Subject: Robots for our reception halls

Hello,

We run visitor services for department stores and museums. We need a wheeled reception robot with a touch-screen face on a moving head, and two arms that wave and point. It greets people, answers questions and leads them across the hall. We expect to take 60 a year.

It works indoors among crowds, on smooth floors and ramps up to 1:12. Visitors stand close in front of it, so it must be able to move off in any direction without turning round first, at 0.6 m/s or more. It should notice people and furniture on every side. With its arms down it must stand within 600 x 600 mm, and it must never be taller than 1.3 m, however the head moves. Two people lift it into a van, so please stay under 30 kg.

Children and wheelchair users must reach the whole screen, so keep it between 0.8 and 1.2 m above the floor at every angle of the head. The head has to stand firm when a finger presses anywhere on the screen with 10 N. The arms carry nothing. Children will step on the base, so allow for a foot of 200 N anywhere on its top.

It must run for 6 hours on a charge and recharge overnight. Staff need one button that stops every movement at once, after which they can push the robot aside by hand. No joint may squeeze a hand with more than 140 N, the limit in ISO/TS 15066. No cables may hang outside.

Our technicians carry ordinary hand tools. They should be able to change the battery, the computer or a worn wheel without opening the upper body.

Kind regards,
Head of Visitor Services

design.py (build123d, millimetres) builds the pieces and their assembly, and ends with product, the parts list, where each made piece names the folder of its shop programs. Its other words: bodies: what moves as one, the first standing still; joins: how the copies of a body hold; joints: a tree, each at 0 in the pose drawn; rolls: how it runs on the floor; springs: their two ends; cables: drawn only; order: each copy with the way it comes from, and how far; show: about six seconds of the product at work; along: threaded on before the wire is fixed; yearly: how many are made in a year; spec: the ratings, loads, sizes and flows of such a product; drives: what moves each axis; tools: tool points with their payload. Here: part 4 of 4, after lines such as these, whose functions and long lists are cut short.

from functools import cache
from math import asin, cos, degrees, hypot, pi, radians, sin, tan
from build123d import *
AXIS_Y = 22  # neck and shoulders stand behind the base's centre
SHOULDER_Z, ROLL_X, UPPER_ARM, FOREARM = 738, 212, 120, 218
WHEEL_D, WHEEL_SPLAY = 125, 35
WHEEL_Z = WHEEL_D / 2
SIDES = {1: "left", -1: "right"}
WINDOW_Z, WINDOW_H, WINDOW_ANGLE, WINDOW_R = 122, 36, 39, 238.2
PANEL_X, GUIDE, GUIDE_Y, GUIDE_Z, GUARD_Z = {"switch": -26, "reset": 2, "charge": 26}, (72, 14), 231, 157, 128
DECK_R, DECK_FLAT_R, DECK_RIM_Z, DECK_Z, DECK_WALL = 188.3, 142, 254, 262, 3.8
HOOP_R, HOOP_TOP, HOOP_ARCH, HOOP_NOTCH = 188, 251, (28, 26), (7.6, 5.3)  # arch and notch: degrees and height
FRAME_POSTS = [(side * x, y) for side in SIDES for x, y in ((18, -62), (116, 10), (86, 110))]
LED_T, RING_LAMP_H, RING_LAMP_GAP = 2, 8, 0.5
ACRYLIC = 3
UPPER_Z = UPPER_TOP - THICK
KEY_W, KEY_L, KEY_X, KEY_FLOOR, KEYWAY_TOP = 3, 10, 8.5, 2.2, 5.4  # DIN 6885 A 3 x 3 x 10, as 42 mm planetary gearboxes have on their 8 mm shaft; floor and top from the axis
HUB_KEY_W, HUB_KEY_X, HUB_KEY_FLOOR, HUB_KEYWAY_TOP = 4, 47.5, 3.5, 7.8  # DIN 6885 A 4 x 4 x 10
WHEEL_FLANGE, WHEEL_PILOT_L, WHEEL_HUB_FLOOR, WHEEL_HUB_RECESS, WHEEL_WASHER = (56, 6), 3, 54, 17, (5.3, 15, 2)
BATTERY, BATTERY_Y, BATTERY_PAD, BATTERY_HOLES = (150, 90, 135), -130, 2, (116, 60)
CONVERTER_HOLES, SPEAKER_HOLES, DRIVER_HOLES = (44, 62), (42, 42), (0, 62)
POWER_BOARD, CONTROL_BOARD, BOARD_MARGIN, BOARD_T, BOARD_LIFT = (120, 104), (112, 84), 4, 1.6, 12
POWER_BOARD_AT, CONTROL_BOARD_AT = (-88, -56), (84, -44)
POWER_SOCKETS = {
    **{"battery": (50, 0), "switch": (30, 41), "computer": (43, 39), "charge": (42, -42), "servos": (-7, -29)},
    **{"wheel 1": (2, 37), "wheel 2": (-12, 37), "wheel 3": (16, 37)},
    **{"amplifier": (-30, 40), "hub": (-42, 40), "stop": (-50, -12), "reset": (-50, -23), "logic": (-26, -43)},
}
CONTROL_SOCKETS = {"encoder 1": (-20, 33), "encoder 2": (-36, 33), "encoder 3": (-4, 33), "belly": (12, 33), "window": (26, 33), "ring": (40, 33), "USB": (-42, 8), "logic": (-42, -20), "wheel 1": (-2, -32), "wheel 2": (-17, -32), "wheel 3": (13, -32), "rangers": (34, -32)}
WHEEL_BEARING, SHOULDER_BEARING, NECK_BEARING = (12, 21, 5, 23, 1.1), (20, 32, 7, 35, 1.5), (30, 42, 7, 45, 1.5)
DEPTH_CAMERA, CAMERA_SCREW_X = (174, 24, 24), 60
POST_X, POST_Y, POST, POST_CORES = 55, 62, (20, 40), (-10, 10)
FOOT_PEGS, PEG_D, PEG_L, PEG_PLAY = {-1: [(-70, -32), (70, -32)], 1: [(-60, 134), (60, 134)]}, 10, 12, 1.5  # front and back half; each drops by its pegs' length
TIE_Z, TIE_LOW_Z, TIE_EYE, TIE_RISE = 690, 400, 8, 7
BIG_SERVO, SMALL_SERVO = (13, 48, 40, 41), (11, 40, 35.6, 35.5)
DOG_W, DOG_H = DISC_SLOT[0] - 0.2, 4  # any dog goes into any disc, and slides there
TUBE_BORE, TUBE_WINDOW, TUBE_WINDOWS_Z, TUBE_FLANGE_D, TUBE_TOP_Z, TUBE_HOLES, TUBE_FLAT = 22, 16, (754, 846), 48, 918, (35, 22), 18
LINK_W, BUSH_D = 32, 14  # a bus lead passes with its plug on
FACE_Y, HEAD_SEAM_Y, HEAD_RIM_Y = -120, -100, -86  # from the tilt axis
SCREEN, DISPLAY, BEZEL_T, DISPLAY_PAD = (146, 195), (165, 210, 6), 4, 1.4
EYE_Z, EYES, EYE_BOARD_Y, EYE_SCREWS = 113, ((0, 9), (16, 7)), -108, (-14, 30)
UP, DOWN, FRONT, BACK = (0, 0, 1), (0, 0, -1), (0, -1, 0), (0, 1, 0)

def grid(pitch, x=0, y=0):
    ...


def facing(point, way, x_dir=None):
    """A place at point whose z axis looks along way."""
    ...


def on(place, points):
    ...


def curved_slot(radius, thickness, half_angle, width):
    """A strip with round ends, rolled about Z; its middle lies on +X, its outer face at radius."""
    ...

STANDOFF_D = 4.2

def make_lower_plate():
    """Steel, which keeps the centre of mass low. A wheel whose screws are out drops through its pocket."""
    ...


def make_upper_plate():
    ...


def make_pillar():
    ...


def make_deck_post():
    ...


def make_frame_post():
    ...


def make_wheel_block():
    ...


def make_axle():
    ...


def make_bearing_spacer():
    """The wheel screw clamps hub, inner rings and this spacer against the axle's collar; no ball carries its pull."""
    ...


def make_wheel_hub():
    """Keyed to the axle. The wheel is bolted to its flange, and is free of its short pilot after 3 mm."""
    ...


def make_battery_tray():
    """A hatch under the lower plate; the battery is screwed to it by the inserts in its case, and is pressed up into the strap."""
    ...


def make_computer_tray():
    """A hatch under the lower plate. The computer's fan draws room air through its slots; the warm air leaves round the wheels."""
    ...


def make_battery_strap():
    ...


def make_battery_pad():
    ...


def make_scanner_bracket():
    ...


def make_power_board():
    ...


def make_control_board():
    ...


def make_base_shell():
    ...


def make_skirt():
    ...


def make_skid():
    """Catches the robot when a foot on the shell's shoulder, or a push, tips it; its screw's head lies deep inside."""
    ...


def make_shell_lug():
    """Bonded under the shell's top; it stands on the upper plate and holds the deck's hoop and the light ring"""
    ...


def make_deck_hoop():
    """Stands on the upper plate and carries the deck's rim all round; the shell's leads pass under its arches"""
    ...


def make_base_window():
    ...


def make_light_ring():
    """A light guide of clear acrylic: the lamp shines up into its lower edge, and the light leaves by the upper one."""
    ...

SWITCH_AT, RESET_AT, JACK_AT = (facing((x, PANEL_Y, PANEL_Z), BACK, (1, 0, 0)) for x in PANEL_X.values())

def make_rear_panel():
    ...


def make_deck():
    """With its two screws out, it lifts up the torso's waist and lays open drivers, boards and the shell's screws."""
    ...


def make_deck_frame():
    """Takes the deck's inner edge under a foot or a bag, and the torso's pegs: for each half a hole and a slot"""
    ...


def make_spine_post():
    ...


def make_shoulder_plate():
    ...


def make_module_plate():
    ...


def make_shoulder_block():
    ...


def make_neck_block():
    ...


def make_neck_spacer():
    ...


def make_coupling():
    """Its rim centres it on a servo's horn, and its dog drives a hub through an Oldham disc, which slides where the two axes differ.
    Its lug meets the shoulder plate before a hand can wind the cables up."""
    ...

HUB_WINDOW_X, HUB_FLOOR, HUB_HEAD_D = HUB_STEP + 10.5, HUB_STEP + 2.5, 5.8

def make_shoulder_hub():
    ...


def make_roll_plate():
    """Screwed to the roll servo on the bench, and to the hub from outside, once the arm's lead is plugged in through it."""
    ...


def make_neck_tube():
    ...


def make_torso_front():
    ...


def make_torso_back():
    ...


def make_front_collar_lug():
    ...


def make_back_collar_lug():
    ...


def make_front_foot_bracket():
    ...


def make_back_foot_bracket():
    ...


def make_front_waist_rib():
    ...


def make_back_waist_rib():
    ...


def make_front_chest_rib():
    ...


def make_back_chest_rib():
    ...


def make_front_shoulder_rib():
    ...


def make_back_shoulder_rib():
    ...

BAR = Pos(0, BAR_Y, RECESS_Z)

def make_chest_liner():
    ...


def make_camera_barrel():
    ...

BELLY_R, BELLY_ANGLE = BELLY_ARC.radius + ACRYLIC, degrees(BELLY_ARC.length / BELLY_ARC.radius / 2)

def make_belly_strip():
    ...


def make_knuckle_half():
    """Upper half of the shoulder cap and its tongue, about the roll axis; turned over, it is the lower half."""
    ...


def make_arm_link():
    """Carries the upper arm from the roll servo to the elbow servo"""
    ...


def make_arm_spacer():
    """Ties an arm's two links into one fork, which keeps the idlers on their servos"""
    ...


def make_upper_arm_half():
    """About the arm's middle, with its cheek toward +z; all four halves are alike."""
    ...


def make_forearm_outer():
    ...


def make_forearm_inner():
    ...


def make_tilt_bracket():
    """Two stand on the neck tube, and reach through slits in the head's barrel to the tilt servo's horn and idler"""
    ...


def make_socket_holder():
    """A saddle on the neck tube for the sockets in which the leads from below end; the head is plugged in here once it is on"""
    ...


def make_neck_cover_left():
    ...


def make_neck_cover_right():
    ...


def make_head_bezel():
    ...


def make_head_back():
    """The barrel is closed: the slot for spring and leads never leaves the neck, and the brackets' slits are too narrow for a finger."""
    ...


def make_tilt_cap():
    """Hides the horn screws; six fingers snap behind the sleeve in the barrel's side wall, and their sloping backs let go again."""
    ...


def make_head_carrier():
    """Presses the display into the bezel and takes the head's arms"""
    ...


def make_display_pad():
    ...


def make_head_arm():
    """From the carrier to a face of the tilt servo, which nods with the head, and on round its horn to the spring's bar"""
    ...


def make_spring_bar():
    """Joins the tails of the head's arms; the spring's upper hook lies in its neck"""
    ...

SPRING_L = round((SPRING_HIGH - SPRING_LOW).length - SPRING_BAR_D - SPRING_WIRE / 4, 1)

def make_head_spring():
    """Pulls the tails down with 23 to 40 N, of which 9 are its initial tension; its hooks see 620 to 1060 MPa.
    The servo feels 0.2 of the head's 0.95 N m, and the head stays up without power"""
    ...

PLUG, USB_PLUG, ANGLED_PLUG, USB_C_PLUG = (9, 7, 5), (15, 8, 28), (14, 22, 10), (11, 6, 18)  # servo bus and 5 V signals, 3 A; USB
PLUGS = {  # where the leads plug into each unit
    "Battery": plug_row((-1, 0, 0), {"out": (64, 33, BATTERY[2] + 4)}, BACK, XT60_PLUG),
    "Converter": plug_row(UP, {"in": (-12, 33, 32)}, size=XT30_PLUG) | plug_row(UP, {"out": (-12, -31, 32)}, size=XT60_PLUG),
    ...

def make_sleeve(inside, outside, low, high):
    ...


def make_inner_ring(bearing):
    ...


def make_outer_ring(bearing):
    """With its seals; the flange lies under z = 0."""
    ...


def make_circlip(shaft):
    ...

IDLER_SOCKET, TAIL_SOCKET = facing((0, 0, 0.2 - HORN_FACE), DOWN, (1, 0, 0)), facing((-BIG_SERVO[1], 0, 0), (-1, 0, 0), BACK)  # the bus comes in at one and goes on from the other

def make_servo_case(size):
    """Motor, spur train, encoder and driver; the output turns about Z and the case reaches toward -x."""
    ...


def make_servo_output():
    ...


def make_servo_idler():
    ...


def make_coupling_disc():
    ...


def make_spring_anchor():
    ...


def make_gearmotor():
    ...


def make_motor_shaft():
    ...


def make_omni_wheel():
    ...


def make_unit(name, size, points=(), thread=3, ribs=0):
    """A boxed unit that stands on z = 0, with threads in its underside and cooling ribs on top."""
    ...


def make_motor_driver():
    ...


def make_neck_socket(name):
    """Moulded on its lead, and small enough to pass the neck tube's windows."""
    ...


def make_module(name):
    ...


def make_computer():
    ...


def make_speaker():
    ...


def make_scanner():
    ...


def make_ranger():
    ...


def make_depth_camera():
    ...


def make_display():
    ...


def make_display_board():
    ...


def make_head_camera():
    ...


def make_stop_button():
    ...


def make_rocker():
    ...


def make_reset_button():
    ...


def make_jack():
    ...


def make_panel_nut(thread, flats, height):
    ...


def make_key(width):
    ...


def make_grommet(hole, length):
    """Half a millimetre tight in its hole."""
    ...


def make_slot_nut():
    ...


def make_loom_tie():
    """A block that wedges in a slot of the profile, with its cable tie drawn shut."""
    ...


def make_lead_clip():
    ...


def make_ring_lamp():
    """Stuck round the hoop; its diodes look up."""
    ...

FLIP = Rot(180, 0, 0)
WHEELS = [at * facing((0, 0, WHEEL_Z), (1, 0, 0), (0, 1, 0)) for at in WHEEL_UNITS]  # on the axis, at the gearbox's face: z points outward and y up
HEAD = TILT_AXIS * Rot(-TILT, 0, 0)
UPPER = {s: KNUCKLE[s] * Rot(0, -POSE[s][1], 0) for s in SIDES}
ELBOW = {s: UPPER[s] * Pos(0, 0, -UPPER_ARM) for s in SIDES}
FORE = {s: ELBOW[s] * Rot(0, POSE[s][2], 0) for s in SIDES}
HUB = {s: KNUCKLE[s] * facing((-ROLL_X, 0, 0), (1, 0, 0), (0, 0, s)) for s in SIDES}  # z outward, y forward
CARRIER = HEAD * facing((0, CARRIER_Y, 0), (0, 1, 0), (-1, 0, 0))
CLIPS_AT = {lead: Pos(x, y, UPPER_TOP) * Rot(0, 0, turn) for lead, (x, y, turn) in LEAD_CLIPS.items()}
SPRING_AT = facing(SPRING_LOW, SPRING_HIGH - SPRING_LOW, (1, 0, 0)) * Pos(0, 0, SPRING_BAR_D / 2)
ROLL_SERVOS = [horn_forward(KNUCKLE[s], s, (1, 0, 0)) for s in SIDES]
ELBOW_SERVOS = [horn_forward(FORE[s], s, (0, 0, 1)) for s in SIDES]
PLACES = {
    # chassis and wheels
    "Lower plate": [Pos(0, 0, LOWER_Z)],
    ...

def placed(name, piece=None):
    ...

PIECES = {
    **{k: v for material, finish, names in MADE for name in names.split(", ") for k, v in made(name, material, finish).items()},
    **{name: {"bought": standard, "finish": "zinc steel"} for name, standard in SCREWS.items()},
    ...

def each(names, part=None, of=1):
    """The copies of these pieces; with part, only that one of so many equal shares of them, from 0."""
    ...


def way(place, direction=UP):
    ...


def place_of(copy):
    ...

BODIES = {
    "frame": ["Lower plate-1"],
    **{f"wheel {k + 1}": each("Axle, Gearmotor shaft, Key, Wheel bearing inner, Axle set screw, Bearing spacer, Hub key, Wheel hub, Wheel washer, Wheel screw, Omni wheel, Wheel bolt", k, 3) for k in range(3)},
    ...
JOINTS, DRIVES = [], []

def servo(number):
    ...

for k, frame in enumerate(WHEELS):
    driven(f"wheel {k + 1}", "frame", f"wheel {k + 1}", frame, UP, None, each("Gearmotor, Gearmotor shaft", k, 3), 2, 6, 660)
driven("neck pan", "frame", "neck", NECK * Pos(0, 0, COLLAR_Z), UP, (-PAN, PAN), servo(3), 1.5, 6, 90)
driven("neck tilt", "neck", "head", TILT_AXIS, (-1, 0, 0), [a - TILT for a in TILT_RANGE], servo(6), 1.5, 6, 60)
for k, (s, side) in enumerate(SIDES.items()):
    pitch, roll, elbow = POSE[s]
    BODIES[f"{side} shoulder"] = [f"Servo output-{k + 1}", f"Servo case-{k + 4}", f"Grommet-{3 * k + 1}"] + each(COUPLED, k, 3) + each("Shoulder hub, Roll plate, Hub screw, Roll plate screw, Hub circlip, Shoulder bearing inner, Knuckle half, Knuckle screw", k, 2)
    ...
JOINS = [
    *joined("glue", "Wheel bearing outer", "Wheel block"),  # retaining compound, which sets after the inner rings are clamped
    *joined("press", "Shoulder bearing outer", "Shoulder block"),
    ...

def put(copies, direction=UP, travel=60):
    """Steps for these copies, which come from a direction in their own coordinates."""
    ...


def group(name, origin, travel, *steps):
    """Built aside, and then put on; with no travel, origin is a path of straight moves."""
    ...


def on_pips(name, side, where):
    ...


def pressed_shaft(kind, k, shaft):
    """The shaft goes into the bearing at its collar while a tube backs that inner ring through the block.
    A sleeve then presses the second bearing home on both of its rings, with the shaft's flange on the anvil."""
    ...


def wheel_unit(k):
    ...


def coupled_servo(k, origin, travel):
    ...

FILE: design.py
def arm(k):
    def own(name):
        return each(name, k, 2)

    return [
        *group(f"roll servo {k + 1}", way(PLACES["Roll plate"][k]), 60, [{"put": servo(k + 4)}], put([f"Servo idler-{k + 1}"]), put(own("Roll plate"), DOWN), put(own("Hub screw"))), *put(own("Roll plate screw"), UP, 80),
        *[step for half in own("Knuckle half") for step in put([half])], *put(own("Knuckle screw")),
        *group(
            f"arm {k + 1}", way(PLACES["Forearm outer"][k], DOWN), 80,
            [{"put": own("Elbow servo case, Elbow servo output")}], put([f"Servo idler-{k + 3}"]), put(own("Forearm outer"), (1, 0, 0)), put(own("Forearm inner"), (-1, 0, 0)), put(own("Forearm screw")), put(own("Palm screw")),
            put(own("Arm link")), put([f"Grommet-{3 * k + 2}", f"Grommet-{3 * k + 3}"]), put(ELBOW_LINK_SCREWS[k]),
            put(own("Arm spacer"), (1, 0, 0)), put(own("Arm spacer screw")),
        ),
        *put([c for c in own("Link screw") if c not in ELBOW_LINK_SCREWS[k]]), *put(own("Upper arm half")), *put(own("Arm screw")),
    ]


ELBOW_LINK_SCREWS = [[c for c in each("Link screw", k, 2) if (place_of(c).position - ELBOW[s].position).length < UPPER_ARM / 2] for k, s in enumerate(SIDES)]
ORDER = [
    *put("Lower plate"),
    *[step for k in range(3) for step in wheel_unit(k)], *put("Block screw"),
    # a worn wheel comes out this same way with only the skids and the skirt off: each bolt is turned to the bottom of its circle, under the shell's foot
    *[{"put": [wheel], "path": [way(at, (0, 0, WHEEL_PILOT_L + 0.5)), [0, 0, -WHEEL_D]]} for wheel, at in zip(each("Omni wheel"), WHEELS)], *put("Wheel bolt"),
    *put("Converter, Speaker"), *put("Unit screw"),
    *group("strap", UP, 160, put("Battery strap"), put("Battery pad", UP, 160)), *put("Strap screw"),
    *put("Pillar", UP, 180), *put(each("Pillar screw", 0, 2)),
    *group(
        "upper deck", UP, 60,
        put("Upper plate"), put("Board standoff", DOWN), put("Power board, Control board"), put("Board screw"), put("Motor driver"), put("Driver screw"),
        group("scanner", UP, 60, put("Scanner bracket"), put("Scanner"), put("Scanner screw")), put("Scanner bracket screw"),
        put("Lead clip"), put("Deck post, Frame post"), put(each("Frame screw")[len(FRAME_POSTS) :]), put("Spine post"), put(each("Post screw", 0, 2)),
    ),
    *put(each("Pillar screw", 1, 2)), *put("Deck frame", UP, 500), *put(each("Frame screw")[: len(FRAME_POSTS)]),
    *group(
        "base shell", UP, 700,
        put("Base shell"), put("Shell lug", (-1, 0, -1)), put("Ranger", DOWN), put("Base window", (1, 0, 0)), put("Window lamp", (-1, 0, 0)),
        group("panel", FRONT, 60, put("Rear panel"), put("Main switch"), put("Reset button", DOWN), put("Reset nut"), put("Charge socket"), put("Socket nut")),
        group("lit hoop", UP, 60, put("Deck hoop"), put("Ring lamp")), put("Light ring"),
    ),
    *put("Lug screw"),
    *put("Deck", UP, 500), *put("Deck screw"),
    *[step for nut in each("Slot nut") for step in put([nut], (0, 1, 0), 340)],
    *[step for tie in each("Loom tie") for step in put([tie], (0, -1, 0), 340)],
    *group("modules", FRONT, 150, put("Module plate"), put("Amplifier"), put(each("Module screw")[6:]), put("Servo hub, Lamp coupler, USB hub"), put(each("Module screw")[:6])), *put("Tray washer"), *put("Tray screw"),
    *group(
        "shoulder frame", UP, 80,
        put("Shoulder plate"),
        *[group(f"shoulder block {k + 1}", UP, 60, put(each("Shoulder block", k, 2)), pressed_shaft("Shoulder", k, f"Shoulder hub-{k + 1}"), put(each("Hub circlip", k, 2), DOWN, 35)) for k in range(2)], put("Shoulder block screw"),
        coupled_servo(2, DOWN, 90), put(each("Servo screw", 2, 3)),
        put(["Grommet-1", "Grommet-4"], UP, 30), put(each("Coupling disc")[:2], DOWN, 20),
        *[coupled_servo(k, [way(HUB[s], (0, 0, -DOG_H - 1)), [0, -90, 0]], None) for k, s in enumerate(SIDES)],
        put(each("Servo screw")[:8]), put(each("Coupling disc", 2, 3)), put("Neck spacer"),
        group("neck bearing", UP, 80, put("Neck block"), pressed_shaft("Neck", 0, "Neck tube-1"), put("Neck circlip", DOWN, 80), put("Tube grommet"), put("Spring anchor")), put("Neck bolt", UP, 100),
    ),
    *put(each("Post screw", 1, 2)),
    *arm(0), *arm(1),
    *group(
        "torso front", [[0, 0, PEG_L], [0, -28, 0], [0, 0, 28], [0, -200, 0]], None,
        put("Torso front"), on_pips("Front collar lug", -1, "collar"), on_pips("Front foot bracket", -1, "foot"), put("Front waist rib, Front chest rib, Front shoulder rib", BACK, 120), put("Chest liner", BACK, 120),
        group("depth camera", FRONT, 60, put("Camera barrel"), put("Depth camera", (1, 0, 0), 200)), put("Barrel screw"),
        group("belly light", FRONT, 60, put("Belly strip"), put("Belly lamp", (1, 0, 0))),
    ),
    *group("torso back", [[0, 0, PEG_L], [0, 220, 0]], None, put("Torso back"), on_pips("Back collar lug", 1, "collar"), on_pips("Back foot bracket", 1, "foot"), put("Back waist rib, Back chest rib, Back shoulder rib", FRONT, 120)),
    *put("Collar screw", UP, 20),
    *group("neck sockets", FRONT, 30, put("Socket holder"), put("USB socket, Bus socket", DOWN, 30)), *put("Holder screw"), *put("Tilt bracket"), *put("Tube screw"),
    # the head is closed on the bench with its servo inside, and its two short leads hang out of the barrel
    *group(
        "head", UP, 120,
        put("Head bezel"), put("Display", DOWN), put("Head camera", BACK), put("Camera screw"),
        group(
            "carrier", way(CARRIER), 60,
            put("Head carrier"), put("Display pad"),
            group("tilt servo", way(CARRIER), 60, [{"put": servo(6)}], put(["Servo idler-5"]), put("Head arm", (1, 0, 0)), put("Tilt servo screw"), put("Spring bar", (1, 0, 0)), put("Spring bar screw")),
            put("Head arm screw"), put("Display board"), put("Display board screw"),
        ),
        put("Carrier screw"), put("Head back", BACK, 150), put("Head screw"),
    ),
    *put("Tilt horn screw"), *put("Head spring", BACK), *put("Tilt cap"),
    *group("left neck cover", (1, 0, 0), 60, put("Neck cover left"), put("Stop button"), put("Button nut", UP, 26)), *put("Neck cover screw"),
    *put("Neck cover right", (-1, 0, 0)), *put("Nape screw"),
    *put("Skirt", DOWN), *put("Skirt screw"), *put("Skid"), *put("Skid screw"),
    *group("computer", DOWN, 80, put("Computer tray"), put("Computer"), put("Computer screw")),
    *group("battery", DOWN, 160, put("Battery tray"), put("Battery", UP, 160), put("Battery screw")), *put("Hatch screw"),
]


# ================================================================ wiring
RED, BLUE, DARK_GREY = "red rubber", "blue rubber", "dark grey rubber"  # power, signals, USB and sound
TWIN, LAMP_CORES = (RED, "black rubber"), (RED, BLUE, "black rubber")  # plus and minus; plus, data and minus
PH_PINS, XH_PINS, XA_PINS, NV_PINS, WIDE_VH_PINS, XT60_PINS = 2, 2.5, 2.5, 5, 7.92, 7.2
BOARD_TOP = UPPER_Z + BOARD_LIFT + BOARD_T


def plug(unit, name, number=1):
    place, (*_, length) = PLUGS[unit][name]
    return PLACES[unit][number - 1] * place * Pos(0, 0, length)


def power(name):
    return Pos(*POWER_BOARD_AT, BOARD_TOP) * Pos(*POWER_SOCKETS[name])


def control(name):
    return Pos(*CONTROL_BOARD_AT, BOARD_TOP) * Pos(*CONTROL_SOCKETS[name])


def bus(number):
    return PLACES["Servo case"][number - 1] * TAIL_SOCKET * Pos(0, 0, -PLUG[2])


def lamp_end(name, radius, angle, heading=(-1, 0, 0), pins=None):
    return PLACES[name][0] * Rot(0, 0, angle) * facing((radius, 0, 0), heading, pins)


TIED = {"head": (1, -1.8, 0), "left arm": (1, 2.2, 0), "tilt": (-1, 1.8, 1), "stop": (-1, 0, -2), "right arm": (-1, -1.8, 1)}  # post, and place in its tie


def tied(lead, z):
    """On the way of a lead up the back of the spine, where it is tied before its slack loop."""
    side, x, y = TIED[lead]
    return side * POST_X + x, POST_Y + POST[1] / 2 + TIE_RISE + y, z


def seen_from(frame, *points):
    return [p.position for p in on(frame, points)]


def clipped(lead):
    """Two places on the way of a lead from the base shell, before and behind its clip on the upper plate."""
    ends = seen_from(CLIPS_AT[lead], (0, -16, TIE_RISE), (0, 16, TIE_RISE))
    return sorted(ends, key=lambda p: hypot(p.X, p.Y))


def cable(d, finish, start, leave, stations, enter, end):
    """A lead that leaves one socket straight, turns at corners with 3.5 d of radius, and enters another; a body's name puts what follows on that body."""
    body, corners = "frame", []
    lead = [s for s in stations[:1] if isinstance(s, str)]
    for station in [*lead, *seen_from(start, (0, 0, 0), (0, 0, leave)), *stations, *seen_from(end, (0, 0, enter), (0, 0, 0))]:
        if isinstance(station, str):
            body = station
        elif not corners or (Vector(station) - corners[-1][1]).length > 0.5:
            corners.append((body, Vector(station)))
    ways = [(b - a).normalized() for (_, a), (_, b) in zip(corners, corners[1:])]
    through = [(*corners[0], ways[0])]
    for (body, corner), come, go in zip(corners[1:], ways, ways[1:]):
        cut = 3.5 * d * tan(radians(come.get_angle(go) / 2))
        through += [(body, corner - come * cut, come), (body, corner + go * cut, go)] if cut > 1 else [(body, corner, go)]
    through.append((*corners[-1], ways[-1]))
    return {"d": d, "finish": finish, "through": [[body, [round(v, 1) for v in point], [round(v, 3) for v in heading]] for body, point, heading in through]}


def wires(d, cores, pins, start, *route):
    """Single wires, side by side in the room of one cable; at each end they spread to their pins, so far apart along the socket's x."""
    through = cable(d, RED, start, *route)["through"]
    across, headings = [Vector(way(start, (1, 0, 0)))], [Vector(heading) for *_, heading in through]
    for come, go in zip(headings, headings[1:]):
        normal = come.cross(go)
        across.append(across[-1].rotate(Axis((0, 0, 0), normal), come.get_angle(go)) if normal.length > 0.01 else across[-1])
    wire = d / len(cores)
    steps = [side * gap for side, gap in zip(across, [pins, *[wire + 0.2] * (len(through) - 2), pins])]
    return [
        {"d": wire, "finish": finish, "through": [[body, [round(v, 1) for v in Vector(point) + step * (k - (len(cores) - 1) / 2)], heading] for (body, point, heading), step in zip(through, steps)]}
        for k, finish in enumerate(cores)
    ]


LEAD_LANE = 23.5  # between the tilt servo and the head's wall, from the axis


def neck_socket(name):
    return PLACES[name][0] * FLIP


def head_lead(d, finish, start, x, stations, enter, end):
    nose = [(x, LEAD_LANE, -10), (x, LEAD_LANE, 10), (x, 10, LEAD_LANE)]
    loop = ["neck", (x, AXIS_Y + 28, TUBE_TOP_Z + 8), "head", *seen_from(HEAD, *nose, *stations)]
    return cable(d, finish, start, TUBE_TOP_Z + 8 - start.position.Z, loop, enter, end)


def arm_cables(k, s):
    """One bus an arm: a slack loop over the hub, in at its window to the roll servo, then on from that servo's second socket to the elbow servo's."""
    shoulder, upper, forearm = (f"{SIDES[s]} {link}" for link in ("shoulder", "upper arm", "forearm"))
    riser = [(s * 33, 102, 640), (s * 57, 100, 648), *(tied(f"{SIDES[s]} arm", z) for z in (672, 742)), (s * 92, 62, 768), (s * 92, 44, 778)]
    loop = seen_from(HUB[s], (s * 42, 22, HUB_WINDOW_X - 14), (s * 24, 40, HUB_WINDOW_X - 7), (0, 40, HUB_WINDOW_X))
    idlers = [case[k] * IDLER_SOCKET * Pos(0, 0, -PLUG[2]) for case in (ROLL_SERVOS, ELBOW_SERVOS)]
    cheek = seen_from(UPPER[s], (-9, s * 37, -22), (-9, s * 37, 22 - UPPER_ARM))
    arm_bus = cable(3, BLUE, idlers[0], 18.7, [upper, *cheek], 18.7, idlers[1])
    arm_bus["through"][0][0], arm_bus["through"][-1][0] = shoulder, forearm
    return [cable(3, BLUE, plug("Servo hub", f"{SIDES[s]} arm"), 14, [*riser, shoulder, *loop], ROLL_X - BIG_SERVO[1] + PLUG[2] - HUB_WINDOW_X, bus(k + 4)), arm_bus]


# Rails:
#   battery, 25.2 V (21 to 29.4; all that hangs on it takes 18 to 36), 31 A peak at 21 V, behind the pack's own 40 A fuse; on the power board it parts into:
#   switched 25.2 V, 3 A (4 A peak), 5 A fuse and main switch: computer and 5 V regulator; amplifier and USB hub (1.1 A resettable fuse each); stop loop (0.3 A resettable fuse)
#   wheel 25.2 V, 5 A (15 A peak), 20 A fuse, soft-start transistor and 16 A relay: three wheel drivers (1.7 A each, 5 A peak)
#   converter 25.2 V, 4 A (12.7 A peak at 21 V), 15 A fuse, soft-start transistor and 16 A relay: the servos' converter
#   charge 29.4 V, 3 A, from the charge socket through a blocking diode and a 5 A fuse: the socket is dead without a charger
#   servo 12 V, 8 A (20 A peak), from the converter: the servo hub and its six buses, each behind a resettable fuse
#   logic 5 V, 2 A, from the power board: control board, rangers, lamps; 3.3 V from the control board: encoders
#   USB 5 V: display, head camera and microphone from the computer; scanner and depth camera from the hub's own supply, 1.5 A a port
# Each wheel motor has its driver (PWM and direction from the control board), and its encoder a timer input there.
# Each servo holds its own driver and encoder and hangs on a bus of the servo hub; the arms' current limits are set to keep a pinch in a fork under 140 N,
# and the neck's to their rated 1.5 N m, which is 10 N at the chin.
# There are no holding brakes; the fan is the computer's own, and draws room air from under the base.
# The stop button opens the loop that holds both relays and both transistors on, so all eleven drives are cut twice; the computer stays on.
# The wheel relay then lays a resistor across the wheel rail for 3 s, which brakes the motors and lets them go; the controller sees the rail fall, and won't drive again if it doesn't.
# A charger opens the same loop, and only the reset button closes it again. The controller ramps the wheels by 1 m/s2, up to 0.7 m/s.
CABLES = [
    # supply; the leads of battery and computer have slack to come out with their trays
    *wires(8, TWIN, XT60_PINS, power("battery") * Pos(0, 0, -BOARD_T) * FLIP, 91, [(14, -13, 126), (6, -46, 205)], 26, plug("Battery", "out")),
    cable(5, RED, power("computer"), 43, [(-18, 22, 269), (10, 65, 147), (29, 84, 118)], 27, plug("Computer", "power")),
    cable(5, RED, power("servos"), 25, [(-23, 33, 223), (-30, 34, 161)], 39, plug("Converter", "in")),
    cable(6, RED, plug("Converter", "out"), 30, [(-57, 17, 184), (-68, 16, 326), (-72, 34, 383)], 22, plug("Servo hub", "power")),
    *wires(3, TWIN, XH_PINS, power("amplifier"), 24, [(-25, 48, 253), (-19, 48, 318)], 70, plug("Amplifier", "power")),
    cable(3, RED, power("hub"), 30, [(-37, 3, 237), (-20, 38, 323)], 56, plug("USB hub", "power")),
    cable(4, RED, power("logic"), 34, [], 34, control("logic")),
    cable(2, "green rubber", PLACES["Board screw"][0] * Pos(0, 0, 1.6), 9, [(-153, -126, 222), (-144, -137, 191), (-101, -128, 106)], 24, PLACES["Strap screw"][1] * Pos(0, 0, 2.2)),
    # the base shell's leads rise inside its wall, and are plugged in and clipped through its mouth before the deck goes on
    *wires(4, TWIN, NV_PINS, power("switch"), 22, [(-33, 28, 233), (-25, 117, 214), *clipped("switch"), (-24, GUIDE_Y, 210)], 14, SWITCH_AT * Pos(0, 0, -17) * FLIP),
    *wires(3, TWIN, PH_PINS, power("reset"), 24, [(-75, 78, 225), (-8, 137, 215), *clipped("reset"), (2, GUIDE_Y, 210)], 12, RESET_AT * Pos(0, 0, -19.1) * FLIP),
    *wires(4, TWIN, WIDE_VH_PINS, power("charge"), 22, [(-15, 86, 232), (12, 131, 215), *clipped("charge"), (24, GUIDE_Y, 210)], 18, JACK_AT * Pos(0, 0, -13) * FLIP),
    *wires(3, LAMP_CORES, XH_PINS, control("window"), 22, [(91, -88, 231), *clipped("window"), (124, -166, 210)], 16, lamp_end("Window lamp", WINDOW_R - ACRYLIC - LED_T, 28)),
    # wheels
    cable(5, RED, power("wheel 1"), 29, [(13, -30, 251), (84, 21, 236)], 22, plug("Motor driver", "power", 1)),
    cable(5, RED, power("wheel 2"), 35, [(-109, 20, 249)], 18, plug("Motor driver", "power", 2)),
    cable(5, RED, power("wheel 3"), 24, [(20, -30, 243), (110, -23, 246)], 18, plug("Motor driver", "power", 3)),
    cable(5, RED, plug("Motor driver", "motor", 1), 18, [(98, 103, 249), (12, 90, 233)], 40, plug("Gearmotor", "motor", 1)),
    cable(5, RED, plug("Motor driver", "motor", 2), 18, [(-130, -3, 247), (-92, 7, 229), (-64, 6, 180)], 26, plug("Gearmotor", "motor", 2)),
    cable(5, RED, plug("Motor driver", "motor", 3), 19, [(128, 32, 247), (105, 20, 227), (91, 12, 208)], 30, plug("Gearmotor", "motor", 3)),
    cable(3, BLUE, control("wheel 1"), 24, [(107, 20, 238)], 18, plug("Motor driver", "signal", 1)),
    cable(3, BLUE, control("wheel 2"), 30, [(1, -45, 249), (-100, -36, 244), (-140, -3, 243)], 14, plug("Motor driver", "signal", 2)),
    cable(3, BLUE, control("wheel 3"), 24, [(154, 4, 239)], 14, plug("Motor driver", "signal", 3)),
    cable(3, BLUE, control("encoder 1"), 14, [(69, 17, 243), (62, 21, 159)], 30, plug("Gearmotor", "encoder", 1)),
    cable(3, BLUE, control("encoder 2"), 24, [(48, 14, 236), (48, 14, 170)], 40, plug("Gearmotor", "encoder", 2)),
    cable(3, BLUE, control("encoder 3"), 24, [(79, 15, 236), (80, 16, 141)], 25, plug("Gearmotor", "encoder", 3)),
    # rangers and lamps
    cable(3, BLUE, control("rangers"), 22, [(118, -120, 226), (118, -165, 218)], 17, plug("Ranger", "in", 8)),
    *[cable(3, BLUE, plug("Ranger", "out", k), 6, [], 6, plug("Ranger", "in", k % 8 + 1)) for k in (8, 1, 4, 5, 6)],
    cable(3, BLUE, plug("Ranger", "out", 2), 11, [(66, 200, 199)], 12, plug("Ranger", "in", 3)),
    cable(3, BLUE, plug("Ranger", "out", 3), 11, [(-80, 197, 204)], 11, plug("Ranger", "in", 4)),
    *wires(3, LAMP_CORES, XH_PINS, control("ring"), 24, [(102, 14, 234), (44, 135, 222)], 12, lamp_end("Ring lamp", HOOP_R + LED_T / 2, 85, DOWN, BACK)),
    *wires(3, LAMP_CORES, XH_PINS, control("belly"), 30, [(30, 2, 250), (-50, 25, 400)], 30, plug("Lamp coupler", "in")),
    # the torso front's two leads hang in loops, and are plugged in at the spine while it stands 200 away
    *wires(3, LAMP_CORES, XH_PINS, plug("Lamp coupler", "out"), 11, [(-15, -1, 347), (6, -11, 348)], 14, lamp_end("Belly lamp", BELLY_R + LED_T, -0.8 * BELLY_ANGLE, (1, 0, 0))),
    cable(4, DARK_GREY, plug("USB hub", "camera"), 17, [(74, 15, 453), (57, -1, 448), (19, -23, 637)], 25, BAR * facing((0, DEPTH_CAMERA[1] / 2, 0), BACK)),
    # computer
    cable(4, DARK_GREY, control("USB"), 26, [(27, 15, 245)], 100, plug("USB hub", "control")),
    cable(4, DARK_GREY, plug("Scanner", "USB"), 91, [(-9, 13, 296)], 100, plug("USB hub", "scanner")),
    cable(4, DARK_GREY, plug("Computer", "hub"), 85, [(46, 75, 124), (26, 62, 140), (18, 50, 245)], 94, plug("USB hub", "host")),
    cable(4, DARK_GREY, plug("USB hub", "servos"), 16, [], 21, plug("Servo hub", "USB")),
    cable(3, DARK_GREY, plug("Computer", "audio"), 120, [(55, 85, 110), (26, 72, 125), (26, 72, 250)], 100, plug("Amplifier", "audio")),
    *wires(3, TWIN, XH_PINS, plug("Amplifier", "left"), 130, [(-10, 72, 238), (-12, 72, 130)], 30, plug("Speaker", "in", 1)),
    *wires(3, TWIN, XH_PINS, plug("Amplifier", "right"), 134, [(-16, 58, 232), (-33, 62, 141)], 21, plug("Speaker", "in", 2)),
    # servos on the frame
    cable(3, BLUE, plug("Servo hub", "left pitch"), 32, [(55, -42, 680)], 16, bus(1)),
    cable(3, BLUE, plug("Servo hub", "right pitch"), 32, [(-55, -42, 680)], 16, bus(2)),
    cable(3, BLUE, plug("Servo hub", "pan"), 30, [(0, 88, 660)], 22, bus(3)),
    # through the neck tube
    cable(3, BLUE, plug("Servo hub", "tilt"), 18, [(-12, 100, 648), tied("tilt", 660), tied("tilt", 738), (-20, 80, 752), "neck", (-8, 50, 753), (-2, 29, 756), (-1, 14, 839), (-4, 3, 850)], 4, neck_socket("Bus socket")),
    *wires(3, TWIN, XA_PINS, power("stop"), 34, [(-28, 5, 250), (-30, 91, 297), tied("stop", 358), tied("stop", 756), (1, 81, 773), "neck", (2, 65, 765), (2, 22, 753), (2, 28, 803), (0, 27, 897), (3, 30, 926), (12, 41, 938), (17, 62, 956), (3, 64, 1002)], 7, PLACES["Stop button"][0] * Pos(0, 0, -30) * FLIP),
    cable(4, DARK_GREY, plug("Computer", "head"), 115, [(45, 85, 125), (24, 86, 140), (24, 86, 300), tied("head", 668), tied("head", 731), (20, 78, 755), "neck", (2, 36, 752), (-3, 18, 756), (4, 21, 809), (-2, 25, 841), (4, 2, 847)], 7, neck_socket("USB socket")),
    # the head's own two leads run over the tilt servo, out of the barrel's slot, and in a slack loop to the sockets on the neck tube
    head_lead(4, DARK_GREY, plug("USB socket", "head"), 9, [], 14.5, plug("Display board", "USB")),
    head_lead(3, BLUE, plug("Bus socket", "head"), -9, [(-9, -66, LEAD_LANE)], 23, bus(6)),
    # in the head
    cable(2.5, DARK_GREY, plug("Display board", "camera"), 14, ["head"], 11, HEAD * facing((8, EYE_BOARD_Y + BOARD_T, EYE_Z), BACK)),
    cable(0.5, BLUE, plug("Display board", "panel"), 19, ["head"], 11, HEAD * facing((-10, FACE_Y + BEZEL_T + DISPLAY[2], 18), BACK)),
    # arms
    *[lead for k, s in enumerate(SIDES) for lead in arm_cables(k, s)],
]


def sideways(run):
    turn = round(-degrees(run / WHEEL_Z) * sin(radians(WHEEL_SPLAY)))
    return {"roll": run, "wheel 2": turn, "wheel 3": turn}


if __name__ == "__main__":
    assembly = Compound(children=[
        *placed("Lower plate", make_lower_plate()),  # Lower plate
        *placed("Wheel block", make_wheel_block()),  # Wheel block
        *placed("Wheel bearing outer", make_outer_ring(WHEEL_BEARING)),  # Wheel bearing outer
        *placed("Wheel bearing inner", make_inner_ring(WHEEL_BEARING)),  # Wheel bearing inner
        *placed("Axle", make_axle()),  # Axle
        *placed("Gearmotor", make_gearmotor()),  # Gearmotor
        *placed("Gearmotor shaft", make_motor_shaft()),  # Gearmotor shaft
        *placed("Motor screw"),  # Motor screw
        *placed("Key", make_key(KEY_W)),  # Key
        *placed("Axle set screw"),  # Axle set screw
        *placed("Bearing spacer", make_bearing_spacer()),  # Bearing spacer
        *placed("Hub key", make_key(HUB_KEY_W)),  # Hub key
        *placed("Wheel hub", make_wheel_hub()),  # Wheel hub
        *placed("Wheel washer", make_sleeve(*WHEEL_WASHER[:2], 0, WHEEL_WASHER[2])),  # Wheel washer
        *placed("Wheel screw"),  # Wheel screw
        *placed("Omni wheel", make_omni_wheel()),  # Omni wheel
        *placed("Wheel bolt"),  # Wheel bolt
        *placed("Block screw"),  # Block screw
        *placed("Battery tray", make_battery_tray()),  # Battery tray
        *placed("Hatch screw"),  # Hatch screw
        *placed("Battery pad", make_battery_pad()),  # Battery pad
        *placed("Battery", make_unit("Battery", BATTERY, grid(BATTERY_HOLES), 4)),  # Battery
        *placed("Battery screw"),  # Battery screw
        *placed("Battery strap", make_battery_strap()),  # Battery strap
        *placed("Strap screw"),  # Strap screw
        *placed("Computer tray", make_computer_tray()),  # Computer tray
        *placed("Computer", make_computer()),  # Computer
        *placed("Computer screw"),  # Computer screw
        *placed("Converter", make_unit("Converter", (56, 74, 32), grid(CONVERTER_HOLES), 4, 7)),  # Converter
        *placed("Speaker", make_speaker()),  # Speaker
        *placed("Unit screw"),  # Unit screw
        *placed("Pillar", make_pillar()),  # Pillar
        *placed("Pillar screw"),  # Pillar screw
        *placed("Upper plate", make_upper_plate()),  # Upper plate
        *placed("Board standoff", make_sleeve(3, STANDOFF_D, 0, BOARD_LIFT)),  # Board standoff
        *placed("Power board", make_power_board()),  # Power board
        *placed("Control board", make_control_board()),  # Control board
        *placed("Board screw"),  # Board screw
        *placed("Motor driver", make_motor_driver()),  # Motor driver
        *placed("Driver screw"),  # Driver screw
        *placed("Scanner bracket", make_scanner_bracket()),  # Scanner bracket
        *placed("Scanner", make_scanner()),  # Scanner
        *placed("Scanner screw"),  # Scanner screw
        *placed("Scanner bracket screw"),  # Scanner bracket screw
        *placed("Deck post", make_deck_post()),  # Deck post
        *placed("Deck screw"),  # Deck screw
        *placed("Frame post", make_frame_post()),  # Frame post
        *placed("Deck frame", make_deck_frame()),  # Deck frame
        *placed("Frame screw"),  # Frame screw
        *placed("Lead clip", make_lead_clip()),  # Lead clip
        *placed("Skirt", make_skirt()),  # Skirt
        *placed("Skirt screw"),  # Skirt screw
        *placed("Skid", make_skid()),  # Skid
        *placed("Skid screw"),  # Skid screw
        *placed("Base shell", make_base_shell()),  # Base shell
        *placed("Shell lug", make_shell_lug()),  # Shell lug
        *placed("Lug screw"),  # Lug screw
        *placed("Ranger", make_ranger()),  # Ranger
        *placed("Base window", make_base_window()),  # Base window
        *placed("Window lamp", curved_slot(WINDOW_R - ACRYLIC, LED_T, WINDOW_ANGLE - 9, 10)),  # Window lamp
        *placed("Rear panel", make_rear_panel()),  # Rear panel
        *placed("Main switch", make_rocker()),  # Main switch
        *placed("Reset button", make_reset_button()),  # Reset button
        *placed("Reset nut", make_panel_nut(7, 10, 2)),  # Reset nut
        *placed("Charge socket", make_jack()),  # Charge socket
        *placed("Socket nut", make_panel_nut(8, 13, 4)),  # Socket nut
        *placed("Light ring", make_light_ring()),  # Light ring
        *placed("Deck hoop", make_deck_hoop()),  # Deck hoop
        *placed("Ring lamp", make_ring_lamp()),  # Ring lamp
        *placed("Deck", make_deck()),  # Deck
        *placed("Spine post", make_spine_post()),  # Spine post
        *placed("Post screw"),  # Post screw
        *placed("Slot nut", make_slot_nut()),  # Slot nut
        *placed("Module plate", make_module_plate()),  # Module plate
        *placed("Tray washer", make_sleeve(4.3, 9, 0, 0.8)),  # Tray washer
        *placed("Tray screw"),  # Tray screw
        *placed("Loom tie", make_loom_tie()),  # Loom tie
        *placed("Servo hub", make_module("Servo hub")),  # Servo hub
        *placed("USB hub", make_module("USB hub")),  # USB hub
        *placed("Amplifier", make_module("Amplifier")),  # Amplifier
        *placed("Lamp coupler", make_module("Lamp coupler")),  # Lamp coupler
        *placed("Module screw"),  # Module screw
        *placed("Shoulder plate", make_shoulder_plate()),  # Shoulder plate
        *placed("Shoulder block", make_shoulder_block()),  # Shoulder block
        *placed("Shoulder block screw"),  # Shoulder block screw
        *placed("Shoulder bearing outer", make_outer_ring(SHOULDER_BEARING)),  # Shoulder bearing outer
        *placed("Shoulder bearing inner", make_inner_ring(SHOULDER_BEARING)),  # Shoulder bearing inner
        *placed("Servo case", make_servo_case(BIG_SERVO)),  # Servo case
        *placed("Servo output", make_servo_output()),  # Servo output
        *placed("Servo idler", make_servo_idler()),  # Servo idler
        *placed("Servo screw"),  # Servo screw
        *placed("Coupling", make_coupling()),  # Coupling
        *placed("Coupling screw"),  # Coupling screw
        *placed("Coupling disc", make_coupling_disc()),  # Coupling disc
        *placed("Torso front", make_torso_front()),  # Torso front
        *placed("Torso back", make_torso_back()),  # Torso back
        *placed("Front collar lug", make_front_collar_lug()),  # Front collar lug
        *placed("Back collar lug", make_back_collar_lug()),  # Back collar lug
        *placed("Collar screw"),  # Collar screw
        *placed("Front foot bracket", make_front_foot_bracket()),  # Front foot bracket
        *placed("Back foot bracket", make_back_foot_bracket()),  # Back foot bracket
        *placed("Front waist rib", make_front_waist_rib()),  # Front waist rib
        *placed("Back waist rib", make_back_waist_rib()),  # Back waist rib
        *placed("Front chest rib", make_front_chest_rib()),  # Front chest rib
        *placed("Back chest rib", make_back_chest_rib()),  # Back chest rib
        *placed("Front shoulder rib", make_front_shoulder_rib()),  # Front shoulder rib
        *placed("Back shoulder rib", make_back_shoulder_rib()),  # Back shoulder rib
        *placed("Chest liner", make_chest_liner()),  # Chest liner
        *placed("Camera barrel", make_camera_barrel()),  # Camera barrel
        *placed("Depth camera", make_depth_camera()),  # Depth camera
        *placed("Barrel screw"),  # Barrel screw
        *placed("Belly strip", make_belly_strip()),  # Belly strip
        *placed("Belly lamp", curved_slot(BELLY_R + LED_T, LED_T, 0.9 * BELLY_ANGLE, 10)),  # Belly lamp
        *placed("Shoulder hub", make_shoulder_hub()),  # Shoulder hub
        *placed("Roll plate", make_roll_plate()),  # Roll plate
        *placed("Hub screw"),  # Hub screw
        *placed("Roll plate screw"),  # Roll plate screw
        *placed("Hub circlip", make_circlip(SHOULDER_BEARING[0])),  # Hub circlip
        *placed("Knuckle half", make_knuckle_half()),  # Knuckle half
        *placed("Knuckle screw"),  # Knuckle screw
        *placed("Arm link", make_arm_link()),  # Arm link
        *placed("Link screw"),  # Link screw
        *placed("Arm spacer", make_arm_spacer()),  # Arm spacer
        *placed("Arm spacer screw"),  # Arm spacer screw
        *placed("Upper arm half", make_upper_arm_half()),  # Upper arm half
        *placed("Arm screw"),  # Arm screw
        *placed("Elbow servo case", make_servo_case(SMALL_SERVO)),  # Elbow servo case
        *placed("Elbow servo output", make_servo_output()),  # Elbow servo output
        *placed("Forearm outer", make_forearm_outer()),  # Forearm outer
        *placed("Forearm inner", make_forearm_inner()),  # Forearm inner
        *placed("Forearm screw"),  # Forearm screw
        *placed("Palm screw"),  # Palm screw
        *placed("Neck spacer", make_neck_spacer()),  # Neck spacer
        *placed("Neck block", make_neck_block()),  # Neck block
        *placed("Neck bolt"),  # Neck bolt
        *placed("Neck bearing outer", make_outer_ring(NECK_BEARING)),  # Neck bearing outer
        *placed("Neck bearing inner", make_inner_ring(NECK_BEARING)),  # Neck bearing inner
        *placed("Neck tube", make_neck_tube()),  # Neck tube
        *placed("Neck circlip", make_circlip(NECK_BEARING[0])),  # Neck circlip
        *placed("Tilt bracket", make_tilt_bracket()),  # Tilt bracket
        *placed("Socket holder", make_socket_holder()),  # Socket holder
        *placed("Holder screw"),  # Holder screw
        *placed("USB socket", make_neck_socket("USB socket")),  # USB socket
        *placed("Bus socket", make_neck_socket("Bus socket")),  # Bus socket
        *placed("Grommet", make_grommet(BUSH_D, 3)),  # Grommet
        *placed("Tube grommet", make_grommet(TUBE_WINDOW, 6)),  # Tube grommet
        *placed("Spring anchor", make_spring_anchor()),  # Spring anchor
        *placed("Head spring", make_head_spring()),  # Head spring
        *placed("Tube screw"),  # Tube screw
        *placed("Tilt servo screw"),  # Tilt servo screw
        *placed("Neck cover left", make_neck_cover_left()),  # Neck cover left

        *placed("Neck cover right", make_neck_cover_right()),  # Neck cover right
        *placed("Neck cover screw"),  # Neck cover screw
        *placed("Nape screw"),  # Nape screw
        *placed("Stop button", make_stop_button()),  # Stop button
        *placed("Button nut", make_panel_nut(16, 19, 3)),  # Button nut
        *placed("Head bezel", make_head_bezel()),  # Head bezel
        *placed("Display", make_display()),  # Display
        *placed("Display pad", make_display_pad()),  # Display pad
        *placed("Head carrier", make_head_carrier()),  # Head carrier
        *placed("Carrier screw"),  # Carrier screw
        *placed("Display board", make_display_board()),  # Display board
        *placed("Display board screw"),  # Display board screw
        *placed("Head camera", make_head_camera()),  # Head camera
        *placed("Camera screw"),  # Camera screw
        *placed("Head arm", make_head_arm()),  # Head arm
        *placed("Head arm screw"),  # Head arm screw
        *placed("Spring bar", make_spring_bar()),  # Spring bar
        *placed("Spring bar screw"),  # Spring bar screw
        *placed("Head back", make_head_back()),  # Head back
        *placed("Head screw"),  # Head screw
        *placed("Tilt horn screw"),  # Tilt horn screw
        *placed("Tilt cap", make_tilt_cap()),  # Tilt cap
    ])

product = {
    "name": "Wheeled reception robot",
    "yearly": 60,
    "pieces": PIECES,
    "bodies": BODIES,
    "joins": JOINS,
    "joints": JOINTS,
    "drives": DRIVES,
    "tools": [{"on": f"Forearm outer-{k + 1}", "at": list((FORE[s] * Pos(0, 0, -FOREARM)).position), "payload_kg": 0} for k, s in enumerate(SIDES)],  # the arms only gesture
    "rolls": {"along": [1, 0, 0], "wheels": [["wheel 1", "Omni wheel-1"]]},
    "springs": [{"copy": "Head spring-1", "from": ["neck", list(SPRING_AT.position)], "to": ["head", list((SPRING_AT * Pos(0, 0, SPRING_L)).position)]}],
    "cables": CABLES,
    "order": ORDER,
    "show": [
        {"move": {**sideways(250), "neck tilt": -18, "neck pan": 35}, "seconds": 1.4},
        {"move": {"left pitch": 150, "left roll": 50, "left elbow": 20, "right pitch": 60, "right roll": 25, "right elbow": 45, "neck pan": 0, "neck tilt": 0}, "seconds": 1.5},
        {"move": {"left elbow": 70, "neck pan": -25}, "seconds": 0.6},
        {"move": {"left elbow": 10}, "seconds": 0.6},
        {"move": {**sideways(-180), "left pitch": 0, "left roll": 80, "right pitch": 0, "right roll": 80, "right elbow": 10, "neck pan": 0}, "seconds": 1.4},
        {"move": {"left roll": 0, "left elbow": 0, "right roll": 0, "right elbow": 0, "neck tilt": -25}, "seconds": 1},
    ],
    "spec": {"grams": 23000, "volts": 25.2, "watts": 75, "run_hours": 6, "loads": [{"on": "Display-1", "newtons": 10, "way": way(HEAD, BACK)}, {"on": "Deck-1", "newtons": 200, "way": list(DOWN), "at": [130, -50, DECK_Z]}]},
}
